Subject: Spraying machine for our orchards

We are a fruit growers' cooperative with our own fleet and workshop, and we pay for every repair. We need a radio-controlled tracked orchard sprayer, so that nobody has to walk or ride in the spray mist. It should be a petrol-electric hybrid with six swaying lances, three to a side. We would take 100 a year for our members, at a middle price.

It must carry 200 litres and spray at 40 bar. The lances should sweep through at least 60 degrees and reach trees 4 m away on both sides. It has to pass under low branches, so 0.8 m is the height limit. Our trailers take a machine 2.2 m long and 1.35 m wide, and we want it to weigh 450 kg empty.

The rows climb up to 10 degrees. With a full tank it should hold 1 m/s there for hours, and get up a 25 degree bank in under a minute. The soil is soft after rain: keep the ground pressure below 25 kPa, and clear 75 mm clods and prunings between the tracks. Our chargers are for 48 V, and we want 3 kW of drive power.

One stop button on the machine must end travel, spraying and engine together, and the machine must then stand still on the bank. It will work in dust, mud and spray chemicals, and be hosed down every evening. Our mechanics must be able to change any wheel in the yard with hand tools and the body in place.

We understand that you cut, fold, weld, machine and powder-coat in house, and buy in castings, forgings, mouldings, extrusions, gears, rubber parts and electronics from your usual suppliers.

---

**What the ground and the slope ask**

I start from a heavy case: an estimated 514 kg empty, plus 200 kg of liquid. That is 714 kg, or 7.0 kN. The estimate already exceeds the wanted 450 kg, so I size everything for the higher figure.

Six wheel stations at 183 mm give 915 mm of ground contact. On tracks 200 mm wide the pressure is 7,004 N / (2 × 0.2 × 0.915 m²) = 19 kPa. A 150 mm track would give 25.5 kPa and miss the limit. I take a stock rubber track, 200 × 72 with 51 links.

With 7% rolling resistance, a 10 degree row needs 1.7 kN. Twelve sprocket teeth at 72 mm make 864 mm a turn, an effective radius of 137.5 mm, so each sprocket needs 117 Nm. The 25 degree bank needs 3.4 kN, or 234 Nm each. A skid turn on the level, at a friction of 0.7, takes about 190 Nm.

**Drive**

The 3 kW divides into two 1.5 kW brushless motors, one for each track, which also steer. Each gives 4.8 Nm at 3,000 rpm. At 85% efficiency, a ratio below 29 can't hold the 10 degree row, and one above 43 falls short of 1 m/s. The three-stage spur reducer at 35.4:1 lies between: 144 Nm rated and 1.2 m/s. The driver allows 330 Nm for a minute. The spring brake's 16 Nm becomes about 560 Nm at the sprocket, where the bank asks for 203 Nm.

I don't hang the sprocket on the reducer. A half shaft in 42CrMo4 runs in two 6206 bearings in its own housing, and its short inner spline floats in the reducer. Peak torque gives 87 MPa of shear at the 26.8 mm neck. With 2 kN of track tension and the rated pull, the sprocket sees 3.05 kN, 56 mm outside the outer bearing. The bearings stand 48 mm apart, so the outer one carries 3.05 × 104 / 48 = 6.6 kN. Against its 19.5 kN rating that is about 5,000 hours. A tube between drive plate and hull side takes the tilting moment.

**Wheels that come off in the yard**

Axles fixed straight to the hull sides would save a frame. The track's middle lies 120 mm out, though, and a quarter of the weight on one station would bend a 20 mm axle to 1,750 × 120 / 785 = 267 MPa before any jolt. I put a 60 mm square beam over the middle of each track instead, with a wheel on either side of it. If one wheel takes the whole 1,750 N, its lever is 19.5 mm and the stress 43 MPa.

Each axle is a loose pin of C45, turned from 30 mm bar, in a sleeve welded through the beam. A nut holds its outer end. From the bearing to the track's edge there are only 9 mm, too few for a cap over an M20 nut: such a cap would stand 18 mm out beside the track, only about 75 mm above the ground. So the inner end has a flat head, 5 mm high, with a socket for a 10 mm hex key. With the track slack and the nut off, the axle is knocked inward, draws out beneath the hull and frees the inner wheel with the hull in place. The 24 wheels a machine make 2,400 a year, which pays for a foundry pattern: grey iron, with tread, cap seat and bearing bore turned. The hub caps are moulded in polypropylene and snap on; another insert in the same mould makes the flat ones for the inner wheels, which end 0.8 mm short of the track's edge.

A rail under each beam reaches 20 mm down between the track's horns, 3 to 4 mm from each row, and keeps the track on in skid turns. The idler sits in a welded fork, whose square shank slides in a sleeve on the beam. An M14 bolt pushes it forward. A grease cylinder would be quicker to adjust, but it has a seal to repair, and the bolt needs only a spanner.

Three cross members, cut from 25 mm S355 plate, join the beams. With 500 kg on six hull bolts, each bolt carries 818 N, 230 mm from the track's middle. At three times that, the section through the bolt hole sees 151 MPa.

**Where the liquid goes**

A full tank is over a quarter of the mass. Behind the drives, 900 mm back from the wheels' middle, it would shift the balance by 250 mm. Between two bulkheads, with its middle 169 mm back, it shifts it by 47 mm. So the engine, pump and generator stand in the nose, the tank in the middle, and batteries and drives in the tail. The tank is rotationally moulded in HDPE. At 100 a year its mould costs far less than one for blow moulding, and no weld seam can rust. Foam pads sit in the 10 mm gap around it.

The hull is 3 mm steel with 6 mm rear sides and drive plates, laser-cut, folded and welded. The cover is 1.5 mm sheet. Both need no tools of their own, which suits the volume.

**Six lances, two motors**

A motor for each lance would mean six gearboxes in the spray. I tie the three blocks of a side together with a steel angle, and rock it by one worm gear motor through a crank of 20 mm, a link and a lever of 35 mm. That gives 35 degrees each way about a middle of 47 degrees. The motor's 5 Nm puts 250 N into the link. The blocks turn on brass trunnions that also carry the liquid, so the hoses between them swing along without twisting; swivels take the motion where the liquid enters.

The bought three-plunger pump gives 26 L/min and is rated for 60 bar. Six 1.0 mm nozzles pass 15 to 20 L/min at 40 bar, and the rest stirs the tank. The suction hose has a 19 mm bore, for 1.5 m/s; the pressure hoses have 8 mm. The engine drives pump and generator by V-belts that run inside a closed shroud, and the pump has an electromagnetic clutch.

**Power and wiring**

At 1 m/s on the 10 degree row the tracks take 1.7 kW. At 70% from rail to track that is 2.4 kW, and the 12 V converter takes 0.3 kW at its full 20 A. That leaves 0.3 of the generator's 3 kW, which charging the batteries at 6 A takes up. Four 12 V, 20 Ah lead batteries in series buffer the peaks, and a fifth serves starter and controls.

The stop button drops the contactor, so the brakes close. It also opens the pump's clutch, and a relay earths the magneto. Cables run along both fenders in rubber-lined clips, with guards where they cross an edge. The control board sits in a sealed box.

**Building and servicing it**

The undercarriage is welded, coated and fitted with its wheels. The hull gets its drives on the bench, drops onto two dowels and is bolted from below. Sprockets and tracks follow, then tank, power pack on its tray, electrics, lance banks and cover. The cover comes off after eight screws, but first the lances must be unscrewed, its plugs pulled and the left bank's flush hose drawn in through its window.

**Check against the brief**

- Payload of 200 litres: met; the tank holds an estimated 226 to the brim.
- Length 2.2 m: met, 1.94 m with the tensioners screwed right out.
- Width 1.35 m: met, 1.196 m over the hub caps.
- Height 0.8 m: met, 0.717 m over the filler caps.
- Empty mass 450 kg: missed. My estimate is 514 kg; hull and undercarriage frame are 159 kg of it. Even a third off those saves only 53 of the 64 kg too many, so I ask the buyer: is 514 kg acceptable, or are an aluminium hull and lithium batteries worth a higher price? I have yet to work out whether these two save the full 64 kg, and whether a coating can keep copper sprays off the aluminium. The model below has neither.
- Ground pressure: met as a mean, 19 kPa. On a slope the weight moves toward one end of the tracks, so the peak there is to be tested. It passes 25 kPa once the weight lies 47 mm off the wheels' middle, as far as the full tank alone shifts it, so the centre of mass must be worked out and the wheelbase lengthened if need be.
- 75 mm clearance: met on firm ground, with 107 mm at the hull bolts' heads, the lowest place between the tracks. That lets the tracks sink 32 mm into soft soil; how deep they do sink is to be tested.
- 10 degrees at 1 m/s for hours: torque met, 144 Nm against 117. Generator and pump together ask about 5.7 of the engine's 6 kW, and charging takes the rest, so heat and reserve are to be tested. Charging must pause on the climb or the engine grow, and its supplier must confirm the power for hours.
- 25 degree bank: torque met, 330 Nm against 234; grip to be tested. The time isn't shown: the bank's length must be asked of the buyer.
- 48 V and 3 kW: met, with four 12 V batteries in series and two 1.5 kW motors.
- 40 bar: met at the lances by the sum that follows; the pressure there is to be tested. On the way to the valves 20 L/min pass two 5 mm unions at 17 m/s, which costs about 1 bar in each. The delivery hose takes about 0.8 bar, a section valve about 1, and the right bank's unions, hoses and trunnions, at 10 L/min, about 2. That makes 6 bar, so the regulator is set to 46 bar at the pump; one rated for 40 bar would leave only 34 at the lances. With both section valves shut, I expect the pressure to rise by another 6 bar, to 52. Pump, section valves and flush cock are rated for 60. At 26 L/min each 5 bar more takes about 0.25 kW, so the losses take 0.3 of the 0.6 kW that the engine would have to spare at 40 bar. The peak would take the other 0.3 too, so the controller allows stirring without spraying only at a standstill, when the generator has little to do.
- Sweep of 60 degrees: met, 70.
- Reach of 4 m: to be tested; I expect 5 to 7 m.
- Stop button and standing on the bank: met by circuit and brake torque, 560 Nm against 203; the tracks' grip is to be tested here too.
- Wheel change with the body on: met, but the inner carrier rollers' screws stand only 25 mm from the hull and need a hex key cut short, which the parts list still lacks.
- Dust, mud, chemicals and hosing down: to be tested, above all around the cover's open windows. The aluminium lance blocks must become brass or stainless steel, since copper sprays attack them, and the electrics under the windows need shields or jet-proof housings.
- Radio control: receiver and antenna are drawn, the hand transmitter isn't. It has to be chosen, and range and stopping on a lost signal tested.
- Middle price: not costed; bought parts and workshop hours are still to be priced.

Some weak spots stay open. The wheels have no springs, so the track's rubber takes every jolt; the axles' shock load is to be worked out. The hub caps stand 18 mm outside the track and will meet tree trunks first, so they need a guard. At full flow the tank lasts only 10 to 13 minutes; will that do for the buyer?

design.py (build123d, millimetres) builds the pieces and their assembly, and ends with product, the parts list, where each made piece names the folder of its shop programs. Its other words: bodies: what moves as one, the first standing still; joins: how the copies of a body hold; joints: a tree, each at 0 in the pose drawn; loops: pins that close a linkage; couples: gears, screws, belts and cables; followers: pushed along until they touch; rolls: how it runs on the floor; cables: drawn only; order: each copy with the way it comes from, and how far; show: about six seconds of the product at work; along: threaded on before the wire is fixed; carries: the load of its use; yearly: how many are made in a year; spec: the ratings, loads, sizes and flows of such a product; drives: what moves each axis; tools: tool points with their payload. Part 1 of 4:

FILE: design.py
"""Radio-controlled tracked orchard sprayer: petrol-electric hybrid with six swaying lances. The nose points to -y."""
import math

from build123d import *


SIDES = (1, -1)  # left, right

# ---- Running gear; u is measured across a track, outward from its middle
track_x, track_width, track_links = 480, 200, 51
carcass, lug_height, cord_depth = 16, 12, 11.5
horn_height, horn_gap, horn_width, horn_flare = 32, 24, 13, 2
wheel_d, wheel_pitch, wheel_count = 150, 183, 6
wheel_z = lug_height + carcass + wheel_d / 2
wheel_ys = [(k - (wheel_count - 1) / 2) * wheel_pitch for k in range(wheel_count)]
wheel_rim, wheel_rim_bore, wheel_parting = (45, 90), 134, 66
wheel_hub, wheel_hub_d, cap_seat_d, cap_seat_u = (40, 97), 67, 62, 90
spoke_u, spoke_width, spoke_root, tread_edge = (52, 80), 8, 3, 1.5
cap_rim, cap_top, cap_wall = cap_seat_u + 0.5, 118, 2.2
cap_bead, cap_groove = 0.5, (0.9, 3)  # the cap snaps into a groove on the hub, depth and width
cap_finger, cap_slit, cap_notch = 8, 1.5, (7, 2.5)  # three fingers carry the bead, and a screwdriver goes into the notch
bearing_6204, bearing_6206, bearing_6002 = (20, 47, 14), (30, 62, 16), (15, 32, 9)
wheel_shoulder, wheel_spacer, seal_bore, seal_width = 48, 15, 40, 7
bearing_stack = 2 * bearing_6204[2] + wheel_spacer
iron_grip, nylon_grip = 0.02, 0.08  # the outer rings' interference, N7 in iron and steel
clip_play, clip_47, clip_62 = 0.2, (49.5, 1.85), (65, 2.15)  # DIN 472 grooves, diameter and width
axle_d, axle_end, axle_pitch, axle_thread = bearing_6204[0], 113, 1.5, 24  # M20 x 1.5, and its length at the outer end
axle_head, axle_key = (28, 5), (10, 7)  # the flat head at the inner end, and the hex socket in it
collar_d, axle_play = 28, 0.2  # the sleeves in which the axles slide, and on which the seals run
sprocket_y, sprocket_z, sprocket_root, sprocket_tip, sprocket_t = 656, 195, 126, 143, 15
sprocket_teeth, sprocket_turn, sprocket_pilot, sprocket_pcd, sprocket_hole = 12, 9, 60, 100, 13.5
idler_y, idler_z, idler_r, idler_rim, idler_rim_bore, idler_hub, idler_hub_d = -775, 230, 103, 11, 172, 33, 72
roller_y, roller_d, roller_u, roller_web = 186, 136, (52, 92), 10
roller_shoulder, roller_spacer, roller_sleeve_d, roller_thread = 56, 14, 20, (18, 22)
roller_end = roller_shoulder + 2 * bearing_6002[2] + roller_spacer
roller_hub_d, roller_rim_bore, roller_ribs, roller_rib, roller_corner, roller_edge = 46, 116, 6, 7, 4.5, 4
roller_z = round(idler_z + idler_r + (sprocket_z + sprocket_root - idler_z - idler_r) * (roller_y - idler_y) / (sprocket_y - idler_y) - roller_d / 2, 2)
track_wheels = [(wheel_ys[0], wheel_z, wheel_d / 2), (wheel_ys[-1], wheel_z, wheel_d / 2), (sprocket_y, sprocket_z, sprocket_root), (idler_y, idler_z, idler_r)]

# ---- Undercarriage and tensioner
tube, tube_wall, tube_corner, upright, plate_t = 60, 4, 6, 40, 3
beam_z, beam_y, beam_mitre = 110, (-517, 500), 58
beam_top = beam_z + tube / 2
beam_bottom = beam_z - tube / 2
riser_y, sleeve_y = (-512, -307), (-515, -307)
light_wall, sleeve_wall = 3, 4.8  # the sleeve's bore leaves the fork's shank 0.4 of play
rail_size, rail_wall, rail_end, rail_mitre = (20, 40), 3, 478, 45  # runs between the horns, 3 to 4 from each row
rail_bottom = beam_bottom - rail_size[1]
shoe_line = [(-565, 110), (-467, rail_bottom)]
lug_y, lug_top, post_top = -140, 261, 278
cross_ys, cross_section = (-366, 0, 366), (25, 40)
cross_lap, cross_haunch = 50, (70, 28)  # how far the ends lie on the beams, and the length and depth of their haunches
cross_slot, cross_slot_xs = (90, 18), (-180, -73, 73, 180)
cross_bolt_x, hull_pad, dowel_x, dowel_depth = 250, (36, 12), 310, 13  # M10 bolts from below into pads on the floor, and two dowels
cross_half = track_x - tube / 2
shank, shank_y, shank_plug_t = 50, (-637, -331), 6
fork_head_t, fork_half, fork_u, fork_arm_t, fork_height, fork_rib_t, fork_boss_u = 15, 85, 56, 8, 56, 6, 82
fork_reach = shank_y[0] - fork_head_t - idler_y
tension_bolt, tension_pitch, tension_travel = (14, 240), 2, sleeve_y[0] - shank_y[0]

# ---- Hull
hull_x, hull_t, rear_side_t, bend_r = 360, 3, 6, 3
inner_x = hull_x - hull_t
floor_z, deck_z, deck_x, deck_corner = 156, 492, 528.5, 70
nose_y, tail_y, floor_y = -872, 943, -590
nose_line = [(nose_y, deck_z), (nose_y, 428), (-745, 185), (-620, floor_z), (floor_y, floor_z)]
tail_line = [(845, floor_z), (tail_y, 238), (tail_y, deck_z)]
seam_ys = (-207, 541)
butt_ys = [y + hull_t / 2 for y in seam_ys]  # the side plates are butt-welded on the edges of the bulkheads
wall_top, wall_flange = 641, 26
floor_drains = [(s * 338, y) for s in SIDES for y in (-224, -186, 523)]
floor_top, side_top = floor_z + hull_t, deck_z - hull_t
nose_slots, nose_slot_pitch, nose_slot, nose_slot_rows = 21, 32.5, (78, 20), (67, 160)
nose_hole_pitch, nose_hole_z = 158, 445
rim_t, rim_z, rim_end = 4, 461, 840
cover_screw_z, nose_screw_xs, skirt_screw_ys = 475, (-300, -100, 100, 300), (-294, 724)
gusset_ys, gusset_size = (-160, 592), (130, 118)
recess = [(604, 268, 8), (730, 268, 8), (730, 205, 8), (872, 205, 8), (914, 240, 8), (914, 410, 45), (604, 410, 45)]
round_plug_at, oval_plug_at, plug_hole = (-381, 426), (-249, 438), (34, 20)
side_hole, tie_at, drain_at = (-505, 378), (-807, 438), (388, 183)
shelf_z, shelf_lip = 397, 20

# ---- Cover
cover_t, cover_r, lap, rivet_edge = 1.5, 2, 20, 12
roof_z, knee_z, skirt_x, hem_z = 652, 495, 530, 461
roof_y, knee_y, hood_y, back_y, lip_x = (-654, 872), (-400, 847), nose_y + hull_t, 974, 330
oval, oval_v, lance_ys, spare_oval_y = (198, 112), 116, (15, 205, 395), 570
engine_window = [(-445, 108, 15), (-352, 20, 15), (-138, 20, 15), (-138, 188, 15), (-370, 188, 15)]
small_window = [(-606, 207, 8), (-497, 98, 8), (-408, 207, 8)]
facet_frame, facet_lift, trim_grip = 29, 3, 0.3
hood_slot, hood_slot_x, hood_slot_v, hood_slot_pitch = (190, 32), 232, 42, 46
roof_slot, roof_slot_pitch, roof_slot_y = (72, 26), (118, 62), -598
fuel_hole_y, fuel_hole_d, filler_x, filler_y, filler_hole_d = -400, 215, 198, 208, 228
shoulder_rivet_ys, end_rivet_xs = (-600, -135, 115, 500, 830), (-335, -115, 115, 335)
console_x, console_top_y, console_face, console_buttons = 230, 942, 116, [(946, 614), (965, 580)]
lamp_length, lamp_feet, lamp_rise, lamp_lean, bracket_t = 184, 220, 25, 11, 2
nose_lamp, shoulder_lamp = (235, 130), (-281, 203)

# ---- Track drive
motor_reach, motor_angle, motor_gland = 190, 40, (108, 66)
reducer_stages = [(64, 16, (-53, -23)), (52, 13, (-72, -54)), (31, 14, (-86, -73))]  # from the output: pitch radii of wheel and pinion, and their faces
reducer_axes = [sum(wheel + pinion for wheel, pinion, _ in reducer_stages[:k]) for k in range(4)]
motor_y = sprocket_y + motor_reach * math.cos(math.radians(motor_angle))
motor_z = sprocket_z + motor_reach * math.sin(math.radians(motor_angle))
reducer_x, reducer_width, reducer_pilot, reducer_pcd, drive_plate_t = 130, 95, 66, 120, 6
axle_tube = (76, 3)
motor_length, motor_pcd, brake_length = 165, 130, 45
housing_x, housing_length, housing_d, housing_flange, housing_pcd, housing_pilot = inner_x + rear_side_t, 83, 78, (120, 10), 100, 70
housing_shoulder, drive_spacer = 5, 32
drive_stack = 2 * bearing_6206[2] + drive_spacer
hub_x, hub_neck, hub_flange = housing_x + housing_shoulder + drive_stack, 45, (124, 14)
hub_face = track_x - sprocket_t / 2 - hub_x
hub_length = hub_face + 9
shaft_x, shaft_d, shaft_end_d, shaft_collar = (75, hub_x + hub_length - 1.5), 36, 30, (reducer_x + 6, housing_x + housing_shoulder)
shaft_thread, hub_bore = (16, 20), 30.02
shaft_grip = 0.015  # the upper limit of k6, under the inner rings, which turn against the track's pull
spline_module, spline_teeth, spline_angle, spline_shift, spline_tip, spline_play = 1, 28, 20, 0.8, 29.8, 0.1  # JIS D 2001 30 x 28 x 1 at both ends
spline_neck, hub_seat, hob_run_out, reducer_spline = 26.8, 13, 10, 30
spline_xs = [(shaft_x[0], shaft_x[0] + reducer_spline), (hub_x + hub_seat + hob_run_out, shaft_x[1])]

# ---- Lances
pivot_x, pivot_z, lance_angle, lance_sway = 432, 558, 47, 35
block_size, block_face, port_depth, block_bore = (44, 48, 36), 23, 15, 8
union, union_pitch, nipple_length, union_bore, hose_stop = 14, 1.5, 11, 5, 8  # M14 x 1.5 unions with 60 degree cones, and where the hose begins in its end
lance_d, lance_bore, lance_edge, lance_bush, arm_hub, arm_bore, link_eye = 12, 6, 0.8, (20, 28), 13, 12.05, 8.05
foot_t, foot_width, foot_length, foot_screws, bush_flange = 3, 60, 28, (20, 18), 1
journal_play, end_play = 0.3, 0.5  # they take up what the folded feet and the fender are out of line
block_plug = (10, 8)  # M10 x 1, and its length
tie_section, tie_corner, tie_screws = (20, 3), (block_size[1] / 2, -22), [(-12, -7.5), (12, -7.5)]  # an angle on the blocks' backs, low enough to swing clear of the windows' trim
lance_seat, lance_length, nozzle_overlap, nozzle_length = 12, 100, 10, 36
orifice = 1  # at 40 bar six pass 15 to 20 L/min of the pump's 26; the rest holds the regulator open and stirs the tank
lance_washer = (lance_bore, 10.5, 3)  # seals each end of a lance: bore, outside, thickness
lever_y, lever_length, crank_length, link_length, lever_t, link_t, crank_pin_d = 552, 35, 20, 80, 10, 4, 4
link_y = lever_y + lever_t + 0.5
crank_y = link_y + link_t + 0.5
sway_plate_y, sway_plate_t, sway_bolts = crank_y + lever_t + 4, 4, 40
lance_way = Vector(math.cos(math.radians(lance_angle)), math.sin(math.radians(lance_angle)))
link_way = Vector(-lance_way.Y, lance_way.X)
lever_pin = Vector(pivot_x, pivot_z) - lance_way * lever_length
crank_at = Vector(pivot_x, pivot_z) - lance_way * (lever_length * math.cos(math.radians(lance_sway))) + link_way * link_length
span = lever_pin - crank_at
crank_pin = crank_at + span.normalized().rotate(Axis.Z, math.degrees(math.acos((crank_length**2 + span.length**2 - link_length**2) / (2 * crank_length * span.length)))) * crank_length

# ---- Tank and power pack
tank_x, tank_y, tank_wall, tank_draft, tank_corner = 347, (-194, 531), 5, 1, 25  # 10 clear of the bay all round, for the moulding's 1% and its growth when warm
tank_rib, tank_rib_ys, tank_mouth, strap_x, tank_pad = (600, 76, 16), cross_ys[1:], 150, 50, (200, 80, 14)
sump, sump_y, sump_room = (300, 200, 18), sum(tank_rib_ys) / 2, 15  # hangs through the floor
tank_outlet, tank_return, strap_t, boss_flange = (282, 208), (185, 560), 2, 3
outlet_hole, outlet_thread, outlet_depth, outlet_grip = 42, (33.2, 2.309), 18, 16  # Rp 1
return_hole, return_thread, return_depth, return_grip = 28, (21, 1.814), 14, 13  # Rp 1/2
drain_hole, drain_thread, drain_boss, drain_grip, drain_drop = 24, (16.7, 1.337), 8, 10, 9  # Rp 3/8
suction_hose, pressure_hose, drain_hose = (26, 19, 26), (14, 8, 18), (17, 12, 20)  # outside, bore, and the length of its tails
stirring_jet = 4  # four of them pass the relief valve's whole flow, and face each other in pairs, so that their thrusts cancel and the hose hangs still
drain_z, drain_tab = floor_z - cross_section[1] / 2, 25  # the drain hose runs through the last cross member to a cock under the tail
mount_height, mount_stud, tray_t = 25, 16, 4
tray_z = floor_top + mount_height + tray_t
mounts = [(-320, -575), (220, -575), (220, -325), (-300, -300)]
engine_x, engine_y, engine_rise, engine_feet = 80, -350, 133, [(a, b) for a in (-85, 85) for b in (-130, -35)]
pump_x, pump_y, pump_rise, pump_feet = -131, -365, 121, [(a, b) for a in (-45, 45) for b in (-125, -30)]
generator_x, generator_z, generator_pcd, engine_pcd, stand_t = -252, 440, 110, 127, 4
stand_line = [(140, tray_z), (140, 385), (-200, 500), (-335, 500), (-335, tray_z)]  # (x, z) of the stand, and of the shroud and guard that close it
guard_y, guard_screws, guard_tab_xs, guard_tab = -262, [(-312, -277), (-252, -277)], (-220, 60), (30, 7)
clutch_d, clutch_z, clutch_pcd = 104, (6, 29), 56
belt_ys, small_pulley, large_pulley, pulley_rim = (-315, -290), 80, 224, 2.75  # ISO 4183 SPA: datum diameters, and the rim above them
belt_slack, belt_take_up = 30, 19  # ISO 155: pump and generator slide so far toward the engine, and away from it
belt_window = (140, 36)  # in the tray under the pump's pulley, where the belt goes over the rim
slot_shift, slot_run = (belt_slack - belt_take_up) / 2, belt_slack + belt_take_up
engine_z, pump_z = tray_z + engine_rise, tray_z + pump_rise
valve_at, splitter_at, stud_pitch, splitter_pitch = (205, 400), (0, 585), 110, 17
valve_stud_drop, valve_inlet, relay_at, relay_ears, relay_pitch = 20, 56, (305, 320), [(0, -36), (0, 36)], 18
relay_feed = (-relay_pitch, -16)  # the covered stud that feeds the relays' contacts
bulkhead_studs = [(x + s * stud_pitch / 2, z) for x, z in ((valve_at[0], valve_at[1] - valve_stud_drop), splitter_at) for s in SIDES] + [(relay_at[0] + a, relay_at[1] + b) for a, b in relay_ears]
buffer_x, buffer_size = 320, (16, 10)  # the roof rests on four, at the height where its screws start

# ---- Electrics on the shelf
battery, battery_gap, battery_count, terminal_at, fence_height = (77, 181, 167), 1, 5, (24, 74), 20
battery_pitch, battery_y, clamp_bolt_x = battery[0] + battery_gap, seam_ys[1] + hull_t + battery_gap + battery[1] / 2, 207
battery_xs = [(k - battery_count // 2) * battery_pitch for k in range(battery_count)]
driver_at, box_at, contactor_at, fuse_at, converter_at, block_at = (266, 668), (-90, 840), (120, 800), (205, 805), (75, 895), (160, 892)
driver_ears, box_ears, fuse_ears, block_ears = ([(0, s * y) for s in SIDES] for y in (95, 92, 48, 40))
contactor_ears, converter_ears = ([(s * x, 0) for s in SIDES] for x in (36, 43))
driver_sockets, driver_socket_z, block_pitch = (-38, -20, 18, 38, -1), 31, (17, 22)
box_size, box_wall, board_size, board_t, board_corner, board_rise = (130, 170, 60), 3, (100, 140), 1.6, 3, 10
board_holes, header_x, header_height = [(s * 44, y) for s in SIDES for y in (-64, 0, 64)], 33, 10
gland_pitch, gland_z, gland_length, shelf_grommet = 22, 40, 16, (235, 908)
side_buttons, side_button_z, isolator_at, socket_at = (791, 864), 440, (318, 434), (318, 307)
meter_y, panel_neck = 647, 22
link_pitch, battery_link_t, terminal_height = battery_pitch - 2 * terminal_at[0], 2, 10
pad_t, pad_squeeze = 4, 0.8  # the rubber under the battery clamp
clamp_z = shelf_z + battery[2] + pad_t - pad_squeeze
clip_bore, clip_t, clip_reach, clip_x, clip_ys = 17, 2, 20, 378, (-215, -70, 110, 300, 490)  # DIN 3016 clips hold the harness on the fenders
clip_rise, plug_at, plug_length = clip_bore / 2 + clip_t, (245, 590), 60
edge_guard, edge_guard_ys = (200, 9, 1.5), (-440, 588)  # where the harness crosses the fenders' edges
post_unit, stud_sleeve = (24, 46, 20), (24, 18, 8)  # insulated housings on the outer battery posts, and sleeves round the heavy studs
chopper, chopper_z, chopper_ears = (300, 70, 40), 297, [(-160, 0), (160, 0)]
antenna_at, antenna_length, coax_z = (-270, 995, 440), 210, 412
shelf_units = [*[((s * driver_at[0], driver_at[1]), driver_ears) for s in SIDES], (box_at, box_ears), (contactor_at, contactor_ears), (fuse_at, fuse_ears), (converter_at, converter_ears), (block_at, block_ears)]
shelf_studs = [(x + a, y + b) for (x, y), ears in shelf_units for a, b in ears]

UP, DOWN = (Align.CENTER, Align.CENTER, Align.MIN), (Align.CENTER, Align.CENTER, Align.MAX)
CUT = Mode.SUBTRACT


# ================================================================ Features
def outline(points, plane=Plane.XY):
    """A closed sketch through corners (a, b), or (a, b, radius) where they are rounded."""
    with BuildSketch(plane) as sketch:
        Polygon(*[p[:2] for p in points], align=None)
        for corner in points:
            if len(corner) == 3:
                fillet(sketch.vertices().sort_by_distance((*corner[:2], 0))[0], corner[2])
    return sketch.sketch


def circles(places, d, plane=Plane.XY):
    with BuildSketch(plane) as sketch:
        with Locations(*[tuple(p) for p in places]):
            Circle(d / 2)
    return sketch.sketch


def slots(places, length, width, plane=Plane.XY, turn=0):
    with BuildSketch(plane) as sketch:
        with Locations(*places):
            SlotOverall(length, width, rotation=turn)
    return sketch.sketch


def pierce(sketch, reach=30):
    extrude(sketch, amount=reach, both=True, mode=CUT)


def spin(profile, mode=Mode.ADD):
    """Revolves corners (radius, z) about Z."""
    revolve(outline(profile, Plane.XZ), Axis.Z, mode=mode)


def rod(d, start, end, mode=Mode.ADD):
    way = Vector(end) - Vector(start)
    extrude(circles([(0, 0)], d, Plane(start, z_dir=way)), amount=way.length, mode=mode)


def hexagon(across, start, end, mode=Mode.ADD):
    way = Vector(end) - Vector(start)
    with BuildSketch(Plane(start, z_dir=way)) as sketch:
        RegularPolygon(across / 2, 6, major_radius=False)
    extrude(sketch.sketch, amount=way.length, mode=mode)


def slab(xs, ys, zs, corner=0, edge=0, mode=Mode.ADD):
    """A box between limits, with its upright corners or all its edges rounded."""
    with BuildPart(mode=Mode.PRIVATE) as box:
        with Locations((sum(xs) / 2, sum(ys) / 2, sum(zs) / 2)):
            Box(abs(xs[1] - xs[0]), abs(ys[1] - ys[0]), abs(zs[1] - zs[0]))
        if corner or edge:
            fillet(box.edges().filter_by(Axis.Z) if corner else box.edges(), corner or edge)
    add(box.part, mode=mode)


def polar(radius, count, start=0, about=(0, 0)):
    return [(about[0] + radius * math.cos(math.radians(start + 360 * k / count)), about[1] + radius * math.sin(math.radians(start + 360 * k / count))) for k in range(count)]


def grid(a, b):
    return [(i * a / 2, j * b / 2) for i in (-1, 1) for j in (-1, 1)]


def rectangle(a, b):
    return [(-a / 2, -b / 2), (a / 2, -b / 2), (a / 2, b / 2), (-a / 2, b / 2)]


def hollow_section(width, height, wall, corner, plane):
    with BuildSketch(plane) as sketch:
        RectangleRounded(width, height, corner)
        RectangleRounded(width - 2 * wall, height - 2 * wall, corner - wall, mode=CUT)
    return sketch.sketch


def hose_tail(hose, root, way):
    """The spigot that a hose is clamped onto."""
    _, bore, length = hose
    tip = Vector(root) + Vector(way) * length
    rod(bore, root, tip)
    rod(bore - 3, Vector(root) - Vector(way) * 6, tip, CUT)


def nipple(root, way):
    """The threaded nipple that a hose's union nut screws onto."""
    tip = Vector(root) + Vector(way) * nipple_length
    rod(union, root, tip)
    rod(union_bore, Vector(root) - Vector(way) * 6, tip, CUT)


def normal_of(facet):
    corners = [Vector(p) for p in facet]
    return sum((a.cross(b) for a, b in zip(corners, corners[1:] + corners[:1])), Vector()).normalized()


def shared_edge(a, b, facet):
    """The stretch of the edge a-b, as two distances from a, along which another facet joins it."""
    way, corners = (b - a).normalized(), [Vector(p) for p in facet]
    for p, q in zip(corners, corners[1:] + corners[:1]):
        low, high = max(0, (q - a).dot(way)), min((b - a).length, (p - a).dot(way))
        if max((p - a).cross(way).length, (q - a).cross(way).length) < 0.01 and high - low > 1:
            return low, high


def inset(corners, backs, normal):
    """The corners of a facet whose edges are each set back by a distance."""
    ways = [(b - a).normalized() for a, b in zip(corners, corners[1:] + corners[:1])]
    starts = [a + normal.cross(way) * back for a, way, back in zip(corners, ways, backs)]
    return [starts[k - 1] + ways[k - 1] * ((starts[k] - starts[k - 1]).cross(ways[k]).dot(normal) / ways[k - 1].cross(ways[k]).dot(normal)) for k in range(len(corners))]


def fold(facets, t, radius, beside=()):
    """Folded sheet behind facets (corners anticlockwise, seen from outside), bent where two meet, and ending corner to corner with those beside it."""
    flats, bends = [], {}
    for i, facet in enumerate(facets):
        corners, normal, backs, joined = [Vector(p) for p in facet], normal_of(facet), [], []
        for k, (a, b) in enumerate(zip(corners, corners[1:] + corners[:1])):
            backs.append(0)
            for j, other in enumerate([*facets, *beside]):
                if j != i and shared_edge(a, b, other):
                    angle = normal.get_angle(normal_of(other))
                    convex = normal.cross(normal_of(other)).dot(b - a) > 0
                    backs[k] = math.tan(math.radians(angle / 2)) * (t + 0.1 if j >= len(facets) else radius + t * convex)
                    if j < len(facets):
                        joined.append((k, j, angle, convex))
        flat = inset(corners, backs, normal)
        flats.append(Face(Wire.make_polygon(flat)))
        for k, j, angle, convex in joined:
            bends.setdefault(frozenset((i, j)), []).append((flat[k], flat[(k + 1) % len(flat)], normal, angle, convex))
    for face, facet in zip(flats, facets):
        extrude(face, amount=t, dir=-normal_of(facet))
    for (a, b, normal, angle, convex), (p, q, *_) in bends.values():
        way = (b - a).normalized()
        start, end = a + way * max(0, (q - a).dot(way)), a + way * min((b - a).length, (p - a).dot(way))
        section = Face(Wire.make_polygon([start, end, end - normal * t, start - normal * t]))
        add(Solid.revolve(section, angle, Axis(start - normal * (radius + t), way) if convex else Axis(start + normal * radius, -way)))


def strip(line, x0, x1):
    """Facets along a line of (y, z), from x0 to x1; the outside lies to the right of the line's run."""
    return [[(x0, *a), (x0, *b), (x1, *b), (x1, *a)] for a, b in zip(line, line[1:])]


def tangents(wheels):
    """For a belt that runs anticlockwise round wheels (a, b, radius): the angle of its outward normal on each straight."""
    return [math.atan2(q[1] - p[1], q[0] - p[0]) - math.acos((p[2] - q[2]) / math.dist(p[:2], q[:2])) for p, q in zip(wheels, wheels[1:] + wheels[:1])]


def on_wheel(wheel, angle, grow):
    return Vector(wheel[0] + (wheel[2] + grow) * math.cos(angle), wheel[1] + (wheel[2] + grow) * math.sin(angle))


def wrap(wheels, grow):
    """The closed line that lies grow outside the wheels."""
    angles = tangents(wheels)
    with BuildLine(mode=Mode.PRIVATE) as line:
        for k, wheel in enumerate(wheels):
            Line(on_wheel(wheels[k - 1], angles[k - 1], grow), on_wheel(wheel, angles[k - 1], grow))
            middle = angles[k - 1] + (angles[k] - angles[k - 1]) % math.tau / 2
            ThreePointArc(*[on_wheel(wheel, a, grow) for a in (angles[k - 1], middle, angles[k])])
    return line.wire()


def track_cores():
    """The place of each steel core on the track's inner face, with Y pointing outward; the first lies between two sprocket teeth."""
    angles, runs = tangents(track_wheels), []
    for k in (2, 3, 0, 1):
        wheel, after = track_wheels[k], track_wheels[(k + 1) % 4]
        runs.append(((angles[k] - angles[k - 1]) % math.tau * (wheel[2] + cord_depth), wheel, angles[k - 1], None))
        runs.append(((on_wheel(after, angles[k], 0) - on_wheel(wheel, angles[k], 0)).length, wheel, angles[k], True))
    loop, places = sum(run[0] for run in runs), []
    first = (math.radians(sprocket_turn) - angles[1]) % math.tau * (sprocket_root + cord_depth)
    for link in range(track_links):
        way = (first + link * loop / track_links) % loop
        for length, wheel, angle, straight in runs:
            if way <= length:
                break
            way -= length
        angle += 0 if straight else way / (wheel[2] + cord_depth)
        point = on_wheel(wheel, angle, 0) + Vector(-math.sin(angle), math.cos(angle)) * (way if straight else 0)
        places.append(Location(point, (0, 0, math.degrees(angle) - 90)))
    return places


# ================================================================ Undercarriage
nose_normal = Vector(0, -1, -math.tan(math.radians(beam_mitre))).normalized()
rail_normal, rail_z = Vector(0, 1, -math.tan(math.radians(rail_mitre))).normalized(), beam_bottom - rail_size[1] / 2


def nose_face(z):
    """Where the outside of the beam's nose plate lies in y at that height."""
    return beam_y[0] + (beam_z - z) * math.tan(math.radians(beam_mitre)) - plate_t / math.cos(math.radians(beam_mitre))


def make_track_beam():
    with BuildPart() as beam:
        extrude(hollow_section(tube, tube, tube_wall, tube_corner, Plane.XZ.offset(-beam_y[1])), amount=beam_y[1] - beam_y[0] + tube)
        split(bisect_by=Plane((0, beam_y[0], 0), z_dir=-nose_normal), keep=Keep.TOP)
        pierce(circles([(y, wheel_z - beam_z) for y in wheel_ys], collar_d + axle_play, Plane.YZ), tube)
    return beam.part


def make_guide_rail():
    with BuildPart() as rail:
        extrude(hollow_section(*rail_size, rail_wall, 1.5 * rail_wall, Plane.XZ), amount=beam_y[1] + tube, both=True)
        split(bisect_by=Plane((0, nose_face(rail_z), 0), z_dir=-nose_normal), keep=Keep.TOP)
        split(bisect_by=Plane((0, rail_end, 0), z_dir=-rail_normal), keep=Keep.TOP)
    return rail.part


def make_rail_shoe():
    """The rail's tip, which leads the horns in; drawn in (y, z)."""
    (tip, chin), heel = shoe_line
    top = beam_z + (nose_face(beam_z) - tip) / math.tan(math.radians(beam_mitre))
    with BuildPart() as shoe:
        extrude(outline([(tip, top), (tip, chin, 12), (*heel, 40), (nose_face(rail_bottom), rail_bottom)]), amount=rail_size[0] / 2, both=True)
    return shoe.part


def make_rail_cap():
    return make_plate(rail_size[0] - rail_wall, 50, plate_t, 2)


def make_tube(length, width=tube, height=tube, wall=tube_wall, corner=tube_corner, cross_hole=None):
    with BuildPart() as piece:
        extrude(hollow_section(width, height, wall, corner, Plane.XY), amount=length)
        if cross_hole:
            plane, z, d = cross_hole
            pierce(circles([(0, z)], d, plane), width)
    return piece.part


def make_riser():
    return make_tube(riser_y[1] - riser_y[0], wall=light_wall)


def make_sleeve():
    return make_tube(sleeve_y[1] - sleeve_y[0], wall=sleeve_wall)


def make_tension_lug():
    return make_tube(lug_top - beam_top, height=upright, cross_hole=(Plane.XZ, idler_z - beam_top, tension_bolt[0] + 1))


def make_roller_post():
    return make_tube(post_top - beam_top, height=upright, wall=light_wall, cross_hole=(Plane.YZ, roller_z - beam_top, roller_sleeve_d + axle_play))


def cross_plate(end):
    """Cut from plate and drawn in (x, z): end lists the corners of one end, from the foot of its haunch up."""
    width, height = cross_section
    low = floor_z - height
    half = [(cross_half - cross_haunch[0], low, 40), (cross_half - 12, low - cross_haunch[1], 8), (cross_half, low - cross_haunch[1]), *end]
    extrude(outline([*half, *[(-p[0], *p[1:]) for p in half[::-1]]]), amount=width / 2, both=True)
    pierce(slots([(x, floor_z - height / 2) for x in cross_slot_xs], *cross_slot))
    pierce(circles([(0, floor_z - height / 2)], drain_hose[0] + 5))


def make_cross_member(drilled=True):
    """Each end is welded down the beam's side and laps over its top."""
    with BuildPart() as member:
        cross_plate([(cross_half, beam_top), (cross_half + cross_lap, beam_top), (cross_half + cross_lap, beam_top + 6), (cross_half + cross_lap - 20, floor_z)])
        if drilled:
            for s in SIDES:
                rod(11, (s * cross_bolt_x, floor_z, 0), (s * cross_bolt_x, 0, 0), CUT)
    return member.part


def make_front_cross_member(drilled=True):
    """Each end is welded to the sides of beam and riser; two dowels locate the hull."""
    with BuildPart() as member:
        cross_plate([(cross_half, floor_z + cross_haunch[1]), (cross_half - 12, floor_z + cross_haunch[1], 8), (cross_half - cross_haunch[0], floor_z, 40)])
        if drilled:
            for s in SIDES:
                rod(11, (s * cross_bolt_x, floor_z, 0), (s * cross_bolt_x, 0, 0), CUT)
                rod(10, (s * dowel_x, floor_z, 0), (s * dowel_x, 0, 0), CUT)
    return member.part


def make_plate(width, height, t, corner=4):
    with BuildPart() as plate:
        with BuildSketch():
            RectangleRounded(width, height, corner)
        extrude(amount=t)
    return plate.part


def make_tube_cap():
    return make_plate(tube - light_wall, tube - light_wall, plate_t)


def make_beam_nose():
    return make_plate(tube - tube_wall, 102, plate_t, 2)


def make_post_cap():
    return make_plate(tube - light_wall, upright - light_wall, plate_t)


def mirrored(half):
    """The profile of a solid shaft that is alike at both ends, from the corners of one end."""
    return [(0, half[0][1]), *half, *[(r, -z) for r, z in half[::-1]], (0, -half[0][1])]


# The axles are loose and ground to 20 h6 and 15 h6 for the standing inner rings. Drawn out, the wheels' beneath the hull and the rollers' sideways, they free the inner wheels and rollers.
head_face = -wheel_shoulder - bearing_stack
head_top = head_face - axle_head[1]
axle_profile = [(axle_d / 2 - 1.2, axle_end), (axle_d / 2, axle_end - 1.2), (axle_d / 2, head_face + 2), (axle_d / 2 - 0.3, head_face + 1.7), (axle_d / 2 - 0.3, head_face),
                (axle_head[0] / 2, head_face), (axle_head[0] / 2, head_top + 0.5), (axle_head[0] / 2 - 0.5, head_top)]
roller_axle_profile = [(bearing_6002[0] / 2 - 0.5, roller_end - 0.5), (bearing_6002[0] / 2, roller_end - 1)]
# Bore, outside, length and chamfer of the sleeves that are welded through beam and post
sleeves = {"wheel": (axle_d + axle_play, collar_d, 2 * wheel_shoulder, 0.8), "roller": (bearing_6002[0] + axle_play, roller_sleeve_d, 2 * roller_shoulder, 0.4)}


def make_axle_sleeve():
    return make_ring(*sleeves["wheel"])


def make_roller_sleeve():
    return make_ring(*sleeves["roller"])


def make_wheel_axle():
    with BuildPart() as axle:
        spin([(0, axle_end), *axle_profile, (0, head_top)])
        hexagon(axle_key[0], (0, 0, head_top), (0, 0, head_top + axle_key[1]), CUT)
    return axle.part


def end_hole(z, way, depth, drilled, d=8, drill=6.8):
    """A blind tapped hole along Z, with the tap drill's longer bore and point."""
    spin([(0, z), (d / 2, z), (d / 2, z + way * depth), (drill / 2, z + way * depth), (drill / 2, z + way * drilled), (0, z + way * (drilled + 0.3 * drill))], CUT)


def make_roller_axle():
    with BuildPart() as axle:
        spin(mirrored(roller_axle_profile))
        for way in SIDES:
            end_hole(way * roller_axle_profile[0][1], -way, *roller_thread)
    return axle.part


# ================================================================ Wheels
def bearing_bore(mouth, shoulder, back, stack, d, groove, throat):
    """Corners of a through bore from its mouth: a circlip groove, the seat of two bearings, their shoulder and the throat behind it."""
    clip, d = shoulder + stack + clip_play, d - iron_grip
    return [(d / 2 + 0.6, mouth), (d / 2, mouth - 0.6), (d / 2, clip + groove[1]), (groove[0] / 2, clip + groove[1]), (groove[0] / 2, clip), (d / 2, clip), (d / 2, shoulder), (throat / 2, shoulder), (throat / 2, back)]


def bore_out(corners):
    spin([(0, corners[0][1]), *corners, (0, corners[-1][1])], CUT)


wheel_bore = bearing_bore(wheel_hub[1], wheel_shoulder, wheel_hub[0], bearing_stack, bearing_6204[1], clip_47, seal_bore)
idler_bore = bearing_bore(idler_hub, -bearing_stack / 2, -idler_hub, bearing_stack, bearing_6204[1], clip_47, seal_bore)


def wheel_casting(stock=0):
    """Rim and hub on a web, whose three windows leave the spokes; all is drafted from the parting, and stock is added where the lathe cuts."""
    rim, hub, inside = wheel_d / 2 + stock, wheel_hub_d / 2, wheel_rim_bore / 2
    halves = [[(0, wheel_hub[k] + way * stock), (hub - 1.2, wheel_hub[k] + way * stock), (hub - 0.8, spoke_u[k], spoke_root), (inside + 0.7, spoke_u[k], spoke_root),
               (inside + 1, wheel_rim[k] + way * stock), (rim, wheel_rim[k] + way * stock)] for k, way in enumerate((-1, 1))]
    with BuildPart() as casting:
        spin([*halves[0], *([(rim + 0.6, wheel_parting)] if stock else []), *halves[1][::-1]])
        with BuildSketch(Plane.XY.offset(wheel_parting)) as windows:
            Circle(inside)
            Circle(hub, mode=CUT)
            with PolarLocations(wheel_d / 4, 3):
                Rectangle(wheel_d / 2, spoke_width, mode=CUT)
            fillet(windows.vertices(), spoke_root)
        extrude(amount=spoke_u[1] - wheel_parting + spoke_root, both=True, taper=-1.2, mode=CUT)
    return casting.part


def make_road_wheel():
    with BuildPart() as wheel:
        add(wheel_casting())
        chamfer([e for e in wheel.edges().filter_by(GeomType.CIRCLE) if abs(e.radius - wheel_d / 2) < 0.01], tread_edge)
        seat, root, lip = cap_seat_d / 2, cap_seat_d / 2 - cap_groove[0], cap_seat_u + cap_groove[1]
        spin([(root, cap_seat_u), (seat + 5, cap_seat_u), (seat + 5, wheel_hub[1]), (seat - 0.6, wheel_hub[1]), (seat, wheel_hub[1] - 1), (seat, lip), (root, lip)], CUT)
        bore_out(wheel_bore)
    return wheel.part


def cap_body(wall=0, flat=False):
    """The cap's outside, or with a wall its inside: a skirt round the hub and, unless it is flat, a six-sided cone over the nut."""
    seat, rim, step = cap_seat_d / 2 + 0.1, cap_rim, wheel_hub[1]
    with BuildPart() as body:
        if wall:
            spin([(0, rim), (seat + 0.2, rim), (seat, step, 0.6), (0, step)])
        else:
            spin([(0, rim), (seat + cap_wall + 0.3, rim), (seat + cap_wall, step + cap_wall, 2), (0, step + cap_wall)])
        if not flat:
            with BuildSketch(Plane.XY.offset(step)) as foot:
                RegularPolygon(27.5 - wall * 1.08, 6, major_radius=False)
                fillet(foot.vertices(), 14 - wall)
            extrude(amount=cap_top - step - wall, taper=22)
            for level, radius in ((cap_top - wall, 3 - wall), (step + cap_wall - wall, 1.2 + wall / 2)):
                fillet([e for e in body.edges() if abs(e.center().Z - level) < 0.01 and math.hypot(*tuple(e @ 0.3)[:2]) < seat - 0.7], radius)
    return body.part


def make_hub_cap(flat=False):
    """Three fingers, slit out of the skirt, snap into the hub's groove with about 60 N."""
    seat, rim = cap_seat_d / 2, cap_rim
    bead = [(seat + 0.3, rim), (seat - cap_bead, rim + 1.5), (seat - cap_bead, rim + 2), (seat + 0.3, rim + 2.5), (seat + 1, rim + 2.5), (seat + 1, rim)]
    span, height = math.degrees(cap_finger / seat), wheel_hub[1] + cap_wall + 1 - rim
    with BuildPart() as cap:
        add(cap_body(flat=flat))
        add(cap_body(cap_wall, flat), mode=CUT)
        for angle in (30, 150, 270):
            revolve(outline(bead, Plane.XZ).rotate(Axis.Z, angle - span / 2), Axis.Z, span)
            for s in SIDES:
                slit = Plane.YZ.rotated((0, 0, angle + s * span / 2)).offset(seat - 1.5)
                extrude(outline([(-cap_slit / 2 - 0.2, rim), (cap_slit / 2 + 0.2, rim), (cap_slit / 2, rim + height), (-cap_slit / 2, rim + height)], slit), amount=6, mode=CUT)
        slab((-cap_notch[0] / 2, cap_notch[0] / 2), (seat - 2, seat + 4), (rim, rim + cap_notch[1]), mode=CUT)
    return cap.part


def make_flat_cap():
    """Over the axle's head on an inner wheel; it stops short of the track's edge."""
    return make_hub_cap(flat=True)


def idler_casting(stock=0):
    rim, hub, web = idler_r + stock, idler_hub_d / 2, 4
    half = [(hub - 1, idler_hub + stock), (hub, web + 2, 6), (idler_rim_bore / 2 - 4, web, 5), (idler_rim_bore / 2 + stock / 2, idler_rim + stock), (rim, idler_rim + stock)]
    with BuildPart() as casting:
        spin([(0, half[0][1]), *half, *([(rim + 0.5, 0)] if stock else []), *[(p[0], -p[1], *p[2:]) for p in half[::-1]], (0, -half[0][1])])
    return casting.part


def make_idler():
    with BuildPart() as idler:
        add(idler_casting())
        chamfer([e for e in idler.edges().filter_by(GeomType.CIRCLE) if abs(e.radius - idler_r) < 0.01], 2)
        bore_out(idler_bore)
    return idler.part


def roller_pockets(plane=Plane.XY):
    with BuildSketch(plane) as pockets:
        Circle(roller_rim_bore / 2)
        Circle(roller_hub_d / 2, mode=CUT)
        with PolarLocations(roller_d / 4, roller_ribs):
            Rectangle(roller_d / 2, roller_rib, mode=CUT)
        fillet(pockets.vertices(), roller_corner)
    return pockets.sketch


def roller_seat(face, way):
    """Corners of the seat of one 6002, from a face of the roller to the middle of its throat."""
    r, depth = (bearing_6002[1] - nylon_grip) / 2, (roller_u[1] - roller_u[0] - roller_spacer) / 2
    return [(r + 0.6, face), (r, face + way * 0.6), (r, face + way * depth), (14, face + way * depth), (14, sum(roller_u) / 2)]


def make_carrier_roller():
    depth = (roller_u[1] - roller_u[0] - roller_web) / 2
    with BuildPart() as roller:
        spin([(0, roller_u[0]), (roller_d / 2, roller_u[0], roller_edge), (roller_d / 2, roller_u[1], roller_edge), (0, roller_u[1])])
        for face, way in zip(roller_u, SIDES):
            extrude(roller_pockets(Plane.XY.offset(face)), amount=way * depth, mode=CUT)
            bore_out(roller_seat(face, way))
    return roller.part


def make_ring(bore, outside, length, edge=0):
    with BuildPart() as ring:
        Cylinder(outside / 2, length, align=UP)
        if edge:
            chamfer(ring.edges().filter_by(GeomType.CIRCLE), edge)
        Cylinder(bore / 2, length, align=UP, mode=CUT)
    return ring.part


# Bore, outside and length
spacers = {"wheel": (21, 27, wheel_spacer), "idler": (20.2, collar_d, fork_u - bearing_stack / 2 - 0.3), "roller": (16, 20, roller_spacer), "drive": (32, 38, drive_spacer)}
spacer_edge = 0.4


def make_wheel_spacer():
    return make_ring(*spacers["wheel"], spacer_edge)


def make_idler_spacer():
    return make_ring(*spacers["idler"], spacer_edge)


def make_roller_spacer():
    return make_ring(*spacers["roller"], spacer_edge)


def make_drive_spacer():
    return make_ring(*spacers["drive"], spacer_edge)


def make_track():
    """Rubber track 200 x 72 x 51: tread lugs outside, two rows of horns inside, and a hole for a sprocket tooth between each two cores."""
    edge, cores = track_width / 2, track_cores()
    lug = [(-17, edge + 8), (-17, 70), (-24, 48), (-19, 15), (27, 15), (31, 44), (17, 68), (17, edge + 8)]
    gaps = [Location((a.position + b.position) / 2, (0, 0, math.degrees(math.atan2((a.position - b.position).Y, (a.position - b.position).X)))) for a, b in zip(cores, cores[1:] + cores[:1])]
    with BuildPart(mode=Mode.PRIVATE) as link:
        extrude(outline(lug, Plane.XZ.offset(4 - carcass)), amount=-(lug_height + 4), taper=27)
        split(bisect_by=Plane.XY.offset(edge - 0.5), keep=Keep.BOTTOM)
        for y, along, flare, out in ((4, 32, 0, horn_width + 1), (-horn_height, 9, horn_flare, horn_width - 6)):
            with BuildSketch(Plane.XZ.offset(-y)):
                with Locations((0, horn_gap / 2 + flare)):
                    Rectangle(along, out, align=(Align.CENTER, Align.MIN))
        loft(ruled=True)
        mirror(about=Plane.XY)
    with BuildPart() as track:
        extrude(Face(wrap(track_wheels, carcass), [wrap(track_wheels, 0)]), amount=edge, both=True)
        with Locations(*gaps):
            Box(36, 4 * carcass, horn_gap - 4, mode=CUT)
        with Locations(*cores):
            add(link.part, clean=False)
        add(Solid.make_box(1200, 10, 2 * track_width, Plane((-600, -10, -track_width))), clean=False, mode=CUT)  # the lugs flatten on the ground
    return track.part


# ================================================================ Idler fork
def make_fork_shank():
    return make_tube(shank_y[1] - shank_y[0], shank, shank, light_wall)


def make_shank_plug():
    return make_plate(shank - 4, shank - 4, shank_plug_t)


def make_fork_head():
    return make_plate(2 * fork_half, fork_height, fork_head_t, 2)


def make_fork_arm():
    with BuildPart() as arm:
        with BuildSketch():
            Rectangle(fork_reach, fork_height, align=(Align.MIN, Align.CENTER))
            Circle(fork_height / 2)
            Circle(bearing_6204[0] / 2 + 0.25, mode=CUT)
        extrude(amount=fork_arm_t)
    return arm.part


def make_fork_rib():
    with BuildPart() as rib:
        extrude(outline([(20, 0), (fork_reach, 0), (fork_reach, fork_half - fork_u - fork_arm_t), (20, 14)]), amount=fork_rib_t)
    return rib.part


boss_d, boss_length, boss_edge, pin_hole = 52, fork_boss_u - fork_u - fork_arm_t, 1.5, 20.05


def make_fork_boss():
    with BuildPart() as boss:
        add(make_ring(pin_hole, boss_d, boss_length, boss_edge))
        rod(8, (-boss_d / 2, 0, boss_length / 2), (0, 0, boss_length / 2), CUT)  # M8 set screw
    return boss.part


pin_profile = [(9, fork_boss_u), (10, fork_boss_u - 1)]


def make_idler_pin():
    with BuildPart() as pin:
        spin(mirrored(pin_profile))
    return pin.part


# ================================================================ Track drive
def make_sprocket(bore=sprocket_pilot):
    """Twelve teeth at the track's pitch, four round and four three-cornered lightening holes."""
    with BuildPart() as sprocket:
        with BuildSketch():
            Circle(sprocket_root)
            with PolarLocations(0, sprocket_teeth, start_angle=180 / sprocket_teeth):
                add(outline([(sprocket_root - 6, -17), (sprocket_tip, -10, 5), (sprocket_tip, 10, 5), (sprocket_root - 6, 17)]))
            with BuildSketch(mode=CUT) as windows:
                Circle(106)
                Circle(76, mode=CUT)
                with PolarLocations(76, 4):
                    Circle(43, mode=CUT)
                fillet(windows.vertices(), 2)
            with PolarLocations(76, 4):
                Circle(26, mode=CUT)
        extrude(amount=sprocket_t / 2, both=True)
        Hole(bore / 2)
        if bore == sprocket_pilot:
            chamfer([e for e in sprocket.edges().filter_by(GeomType.CIRCLE) if abs(e.radius - bore / 2) < 0.01], 1)
        with PolarLocations(sprocket_pcd / 2, 4, start_angle=45):
            Hole(sprocket_hole / 2)
    return sprocket.part


hub_profile = [(sprocket_pilot / 2 - 1, hub_length), (sprocket_pilot / 2 - 0.03, hub_length - 1), (sprocket_pilot / 2 - 0.03, hub_face), (hub_flange[0] / 2 - 1, hub_face), (hub_flange[0] / 2, hub_face - 1),
               (hub_flange[0] / 2, hub_face - hub_flange[1] + 1), (hub_flange[0] / 2 - 1, hub_face - hub_flange[1]), (hub_neck / 2, hub_face - hub_flange[1]), (hub_neck / 2, 3), (20.5, 0)]
spline_pitch_d = spline_module * spline_teeth
spline_root = spline_pitch_d + (2 * spline_shift - 2.5) * spline_module  # as deep as the hob cuts


def spline_corners(root, tip, play=0):
    """Corners round the involute spline between two diameters; with play, round the bore that takes it."""
    alpha = math.radians(spline_angle)

    def half_tooth(d):
        phi = math.acos(spline_pitch_d * math.cos(alpha) / d)
        return (spline_module * (math.pi / 2 + 2 * spline_shift * math.tan(alpha)) + play) / spline_pitch_d + math.tan(alpha) - alpha - math.tan(phi) + phi

    flank = [(d / 2, half_tooth(d)) for d in (root, tip)]
    tooth = [*[(r, -a) for r, a in flank], *flank[::-1]]
    return [(r * math.cos(a + k * math.tau / spline_teeth), r * math.sin(a + k * math.tau / spline_teeth)) for k in range(spline_teeth) for r, a in tooth]


spline_bore = spline_corners(spline_pitch_d, shaft_end_d, spline_play)


hub_mouth = [(hub_bore / 2 + 0.5, hub_length), (spline_pitch_d / 2, hub_length - 1.5)]
hub_seat_bore = [(hub_bore / 2 + 0.6, 0), (hub_bore / 2, 0.6), (hub_bore / 2, hub_seat + hob_run_out - 2), (spline_pitch_d / 2, hub_seat + hob_run_out - 1)]


def make_sprocket_hub():
    """A plain seat next to the bearing carries the track's pull, and the spline beyond it the torque."""
    with BuildPart() as hub:
        spin([(0, hub_length), *hub_profile, (0, 0)])
        bore_out(hub_mouth)
        bore_out(hub_seat_bore)
        extrude(outline(spline_bore), amount=hub_length, mode=CUT)
        pierce(circles(polar(sprocket_pcd / 2, 4, 45), 12), hub_length)
    return hub.part


hub_washer = (58, 8)


def make_hub_washer():
    with BuildPart() as washer:
        Cylinder(hub_washer[0] / 2, hub_washer[1], align=UP)
        with Locations((0, 0, hub_washer[1])):
            CounterSinkHole(4.5, 9, counter_sink_angle=90)
    return washer.part


shaft_fillet, neck_ramp, bearing_seat_d = 1, (spline_tip - spline_neck) / 2, shaft_end_d + shaft_grip


def neck(start, way):
    """Corners of the hob's run-out behind a spline: down a ramp, and up to the next seat."""
    end = start + way * hob_run_out
    return [(spline_tip / 2, start - way * neck_ramp), (spline_neck / 2, start, shaft_fillet), (spline_neck / 2, end, shaft_fillet), (spline_tip / 2, end)]


sprocket_end = [(spline_tip / 2 - 1, shaft_x[1]), (spline_tip / 2, shaft_x[1] - 1), *neck(spline_xs[1][0], -1), (shaft_end_d / 2, hub_x + hub_seat - 0.5),
                (shaft_end_d / 2, hub_x), (bearing_seat_d / 2, hub_x - 1), (bearing_seat_d / 2, shaft_collar[1], shaft_fillet), (shaft_d / 2 - 0.3, shaft_collar[1]), (shaft_d / 2, shaft_collar[1] - 0.3)]
reducer_end = [(spline_tip / 2 - 1, shaft_x[0]), (spline_tip / 2, shaft_x[0] + 1), *neck(spline_xs[0][1], 1),
               (spline_tip / 2, shaft_collar[0], shaft_fillet), (shaft_d / 2 - 0.3, shaft_collar[0]), (shaft_d / 2, shaft_collar[0] + 0.3)]


def make_half_shaft():
    """The splines bear 50 MPa at peak torque; the short inner one floats in the reducer, which so takes no bending."""
    with BuildPart() as shaft:
        spin([(0, shaft_x[1]), *sprocket_end, *reducer_end[::-1], (0, shaft_x[0])])
        for start, end in spline_xs:
            with BuildSketch(Plane.XY.offset(start)):
                Circle(shaft_d / 2)
                Polygon(*spline_corners(spline_root, spline_tip + 0.1), align=None, mode=CUT)
            extrude(amount=end - start, mode=CUT)
        end_hole(shaft_x[1], -1, *shaft_thread)
    return shaft.part


def make_axle_tube():
    """Welded between drive plate and rear side, it holds them parallel and takes the sprocket's tilting moment."""
    d, wall = axle_tube
    return make_ring(d - 2 * wall, d, inner_x - reducer_x - drive_plate_t)


housing_bore = bearing_bore(housing_length, housing_shoulder, -5, drive_stack, bearing_6206[1], clip_62, 54)
housing_profile = [(housing_d / 2 - 1, housing_length), (housing_d / 2, housing_length - 1), (housing_d / 2, housing_flange[1]), (housing_flange[0] / 2 - 1, housing_flange[1]), (housing_flange[0] / 2, housing_flange[1] - 1),
                   (housing_flange[0] / 2, 0), (housing_pilot / 2, 0), (housing_pilot / 2, -4), (housing_pilot / 2 - 1, -5)]


def make_bearing_housing():
    with BuildPart() as housing:
        spin([(0, housing_length), *housing_profile, (0, -5)])
        bore_out(housing_bore)
        pierce(circles(polar(housing_pcd / 2, 4, 45), 9))
    return housing.part


def make_reducer():
    """Case of a three-stage spur reducer; the output is at the origin and the input on X."""
    with BuildPart() as case:
        extrude(Face(wrap([(0, 0, 78), (motor_reach, 0, 74)], 0)), amount=-reducer_width)
        fillet(case.edges().group_by(Axis.Z)[0], 10)
        rod(reducer_pilot, (0, 0, 0), (0, 0, 4))
        extrude(Pos(Z=-22.8) * Face(wrap([(0, 0, 70), (motor_reach, 0, 66)], 0)), amount=-63.4, mode=CUT)
        rod(50.1, (0, 0, 4), (0, 0, -92), CUT)
        extrude(circles([(x, 0) for x in reducer_axes[1:]], 20.1, Plane.XY.offset(-10)), amount=-82, mode=CUT)
        rod(95, (motor_reach, 0, 0), (motor_reach, 0, -4), CUT)
        rod(28, (motor_reach, 0, 0), (motor_reach, 0, -6), CUT)
        rod(36.1, (motor_reach, 0, -6), (motor_reach, 0, -30), CUT)
        extrude(circles(reducer_holes, 10), amount=-20, mode=CUT)
        extrude(circles(motor_holes, 8), amount=-18, mode=CUT)
    return case.part


reducer_holes, motor_holes = polar(reducer_pcd / 2, 4), polar(motor_pcd / 2, 4, about=(motor_reach, 0))


def make_reducer_shaft(k):
    with BuildPart() as shaft:
        rod(20, (0, 0, -10.1), (0, 0, -91.9))
        for stage, gear in ((k, 0), (k - 1, 1)):
            if 0 <= stage < len(reducer_stages):
                low, high = reducer_stages[stage][2]
                rod(2 * reducer_stages[stage][gear] - 0.2, (0, 0, low), (0, 0, high))
        if k == 0:
            start, end = (x - reducer_x for x in spline_xs[0])
            rod(50, (0, 0, 4), (0, 0, -91.9))
            bore_out([(shaft_end_d / 2 + 1.5, 4), (shaft_end_d / 2 + 1.5, end + 2.5), (spline_pitch_d / 2, end)])
            extrude(outline(spline_bore), amount=start - 5, mode=CUT)
        if k == 3:
            rod(36, (0, 0, -6.1), (0, 0, -50))
            rod(19, (0, 0, -6.1), (0, 0, -45), CUT)
            slab((0, 12.3), (-3, 3), (-45, -6.1), mode=CUT)
    return shaft.part

def make_drive_motor():
    """Brushless motor of frame 110, with the gland of its leads turned to the rear."""
    with BuildPart() as motor:
        extrude(outline([(*p, 14) for p in polar(78, 4)]), amount=12)
        spin([(0, -3), (47.5, -3), (47.5, 0), (54, 0), (54, motor_length - 4), (50, motor_length), (0, motor_length)])
        for z in range(24, 90, 10):
            spin([(51, z), (55, z), (55, z + 4), (51, z + 4)], CUT)
        hexagon(26, (*polar(50, 1, 45)[0], motor_gland[0]), (*polar(motor_gland[1], 1, 45)[0], motor_gland[0]))
        pierce(circles(polar(motor_pcd / 2, 4), 9), 13)
        spin([(0, -3), (10, -3), (10, 15), (26, 15), (26, motor_length - 15), (10, motor_length - 15), (10, motor_length), (0, motor_length)], CUT)
    return motor.part


def make_motor_rotor():
    with BuildPart() as rotor:
        spin([(0, -43), (9.5, -43), (9.5, -3), (9.95, -3), (9.95, 15.1), (25.5, 15.1), (25.5, motor_length - 15.1), (9.95, motor_length - 15.1), (9.95, motor_length + 20), (0, motor_length + 20)])
        slab((0, 12), (-3, 3), (-38, -10))
    return rotor.part


def make_motor_brake():
    """Spring-applied brake under its perforated cover."""
    with BuildPart() as brake:
        spin([(10.1, 0), (46, 0), (46, brake_length, 6), (0, brake_length), (0, 21), (10.1, 21)])
        extrude(circles([(0, 0), *polar(11, 6), *polar(22, 12), *polar(33, 18)], 5.5, Plane.XY.offset(brake_length)), amount=-8, mode=CUT)
    return brake.part


# ================================================================ Hull
def make_front_side():
    """Drawn in (y, z), like the other side plates."""
    end = butt_ys[0]
    with BuildPart() as side:
        extrude(outline([(nose_y, side_top), *[(*p, bend_r + hull_t) for p in nose_line[1:4]], (end, floor_z), (end, side_top)]), amount=hull_t)
        pierce(circles([round_plug_at], plug_hole[1]))
        pierce(slots([oval_plug_at], *plug_hole))
        pierce(circles([side_hole], 10))
    return side.part


def make_middle_side():
    with BuildPart() as side:
        extrude(outline([(butt_ys[0], floor_z), (butt_ys[1], floor_z), (butt_ys[1], side_top), (butt_ys[0], side_top)]), amount=hull_t)
        pierce(circles([drain_at], 13))
    return side.part


def make_rear_side(controls=False):
    start = butt_ys[1]
    with BuildPart() as side:
        extrude(outline([(start, floor_z), tail_line[0], (*tail_line[1], bend_r + hull_t), (tail_y, side_top), (start, side_top)]), amount=rear_side_t)
        extrude(circles([(sprocket_y, sprocket_z)], housing_flange[0] + 12), amount=rear_side_t)
        pierce(outline(recess))
        pierce(circles([(sprocket_y, sprocket_z)], housing_pilot + 0.4))
        pierce(circles(polar(housing_pcd / 2, 4, 45, (sprocket_y, sprocket_z)), 9))
        if controls:
            pierce(circles([(y, side_button_z) for y in side_buttons], panel_neck + 0.4))
            pierce(slots([(meter_y, side_button_z)], 50, 24))
    return side.part


def make_left_rear_side():
    return make_rear_side(controls=True)


def make_right_rear_side():
    return make_rear_side()


def make_nose():
    slope = Vector(0, *nose_line[2]) - Vector(0, *nose_line[1])
    grille = Plane((0, *nose_line[1]), x_dir=(1, 0, 0), z_dir=Vector(1, 0, 0).cross(slope))
    front = Plane.XZ.offset(-nose_y)
    with BuildPart() as nose:
        fold(strip(nose_line, -inner_x, inner_x), hull_t, bend_r)
        pierce(slots([((k - nose_slots // 2) * nose_slot_pitch, v) for k in range(nose_slots) for v in nose_slot_rows], *nose_slot, grille, 90), 5)
        pierce(circles([(k * nose_hole_pitch, nose_hole_z) for k in range(-2, 3)], 9, front), 5)
        pierce(circles([(x, cover_screw_z) for x in nose_screw_xs], 8, front), 5)
    return nose.part


hull_bolts = [(s * cross_bolt_x, y) for s in SIDES for y in cross_ys]


def make_hull_pad():
    return make_ring(10, *hull_pad)


def make_floor():
    end = seam_ys[1] + hull_t
    with BuildPart() as floor:
        extrude(outline([(-inner_x, floor_y), (inner_x, floor_y), (inner_x, end), (-inner_x, end)]), amount=hull_t)
        pierce(circles(floor_drains, 14))
        pierce(circles(hull_bolts, 11))
        pierce(circles([(dowel_x, cross_ys[0])], 10.2))
        pierce(slots([(-dowel_x, cross_ys[0])], 14, 10.2))
        pierce(circles(mounts, 9))
        pierce(outline([(x, sump_y + y, 30) for x, y in rectangle(sump[0] + 2 * sump_room, sump[1] + 2 * sump_room)]))
        pierce(slots([(pump_x + slot_shift, pump_y + y) for _, y in pump_feet[:2]], 2 * pump_feet[-1][0] + slot_run + 22, 22))  # for a socket on the pump's bolts
    return floor.part


def make_tail():
    """A tab at its foot carries the drain cock."""
    back, foot = Plane.XZ.offset(-tail_y), tail_line[0]
    with BuildPart() as tail:
        fold([*strip(tail_line, -inner_x, inner_x), *strip([(foot[0], drain_z - 20), foot], -drain_tab, drain_tab)], hull_t, bend_r)
        pierce(circles([isolator_at, socket_at], panel_neck + 0.4, back), 5)
        pierce(circles([(x, chopper_z) for x, _ in chopper_ears], 5, back), 5)
        pierce(circles([(antenna_at[0], coax_z)], 10, back), 5)
        pierce(circles([(0, drain_z)], panel_neck + 0.4, Plane.XZ.offset(-foot[0])), 5)
    return tail.part


def make_antenna_arm():
    reach = antenna_at[1] - tail_y
    with BuildPart() as arm:
        extrude(outline([(-15, -reach), (15, -reach), (15, 15, 12), (-15, 15, 12)]), amount=-hull_t)
        Hole(6.2)
    return arm.part


def make_front_bulkhead():
    face = Plane.XZ
    with BuildPart() as wall:
        fold(strip([(hull_t, floor_top), (hull_t, wall_top), (hull_t - wall_flange, wall_top)], -inner_x, inner_x), hull_t, bend_r)
        pierce(circles([tank_outlet], 66, face), 5)
        pierce(circles([tank_return], 50, face), 5)
        pierce(circles(bulkhead_studs, 6, face), 5)
        pierce(circles([(s * strap_x, strap_ys[0] - seam_ys[0]) for s in SIDES], 5.5, Plane.XY.offset(wall_top)), 5)
    return wall.part


strap_ys = (seam_ys[0] - 15, seam_ys[1] + 18)


def make_rear_bulkhead():
    with BuildPart() as wall:
        fold(strip([(wall_flange, wall_top), (0, wall_top), (0, floor_top)], -inner_x, inner_x), hull_t, bend_r)
        pierce(circles([(s * strap_x, strap_ys[1] - seam_ys[1]) for s in SIDES], 5.5, Plane.XY.offset(wall_top)), 5)
        pierce(circles([(plug_at[0], plug_at[1] - clip_reach)], 6, Plane.XZ), 5)
        pierce(circles([(s * (crank_at.X + a), crank_at.Y + b) for s in SIDES for a, b in grid(sway_bolts, sway_bolts)[:2]], 10, Plane.XZ), 5)  # for a driver on the sway motors' screws
    return wall.part


def make_drive_plate():
    """Its holes are wide, so that the half shaft lines the reducer up before the bolts are tightened."""
    front, back, top = seam_ys[1] + hull_t, sprocket_y + 76, shelf_z - hull_t
    with BuildPart() as plate:
        extrude(outline([(front, floor_z), (sprocket_y - 60, sprocket_z - 72, 20), (back, sprocket_z - 72, 30), (back, top), (front, top)]), amount=drive_plate_t)
        pierce(circles([(sprocket_y, sprocket_z)], reducer_pilot + 4))
        pierce(circles(polar(reducer_pcd / 2, 4, motor_angle, (sprocket_y, sprocket_z)), 13))
        pierce(circles([(sprocket_y - 15, top - 62)], 70))
    return plate.part


def make_shelf():
    ys, low = (seam_ys[1] + hull_t, tail_y - hull_t), shelf_z - shelf_lip
    line = [(inner_x, low), (inner_x, shelf_z), (-inner_x, shelf_z), (-inner_x, low)]
    top = Plane.XY.offset(shelf_z)
    with BuildPart() as shelf:
        fold([[(a[0], ys[0], a[1]), (a[0], ys[1], a[1]), (b[0], ys[1], b[1]), (b[0], ys[0], b[1])] for a, b in zip(line, line[1:])], hull_t, bend_r)
        pierce(circles(shelf_studs, 5, top), 5)
        pierce(circles([(s * clamp_bolt_x, battery_y) for s in SIDES], 9, top), 5)
        pierce(circles(shelf_grommets, 30, top), 5)
    return shelf.part


shelf_grommets = [(s * shelf_grommet[0], shelf_grommet[1]) for s in SIDES]
block_half = block_size[0] / 2 + end_play + bush_flange
foot_stations = [(y + way * block_half, way) for y in lance_ys for way in (-1, 1)]
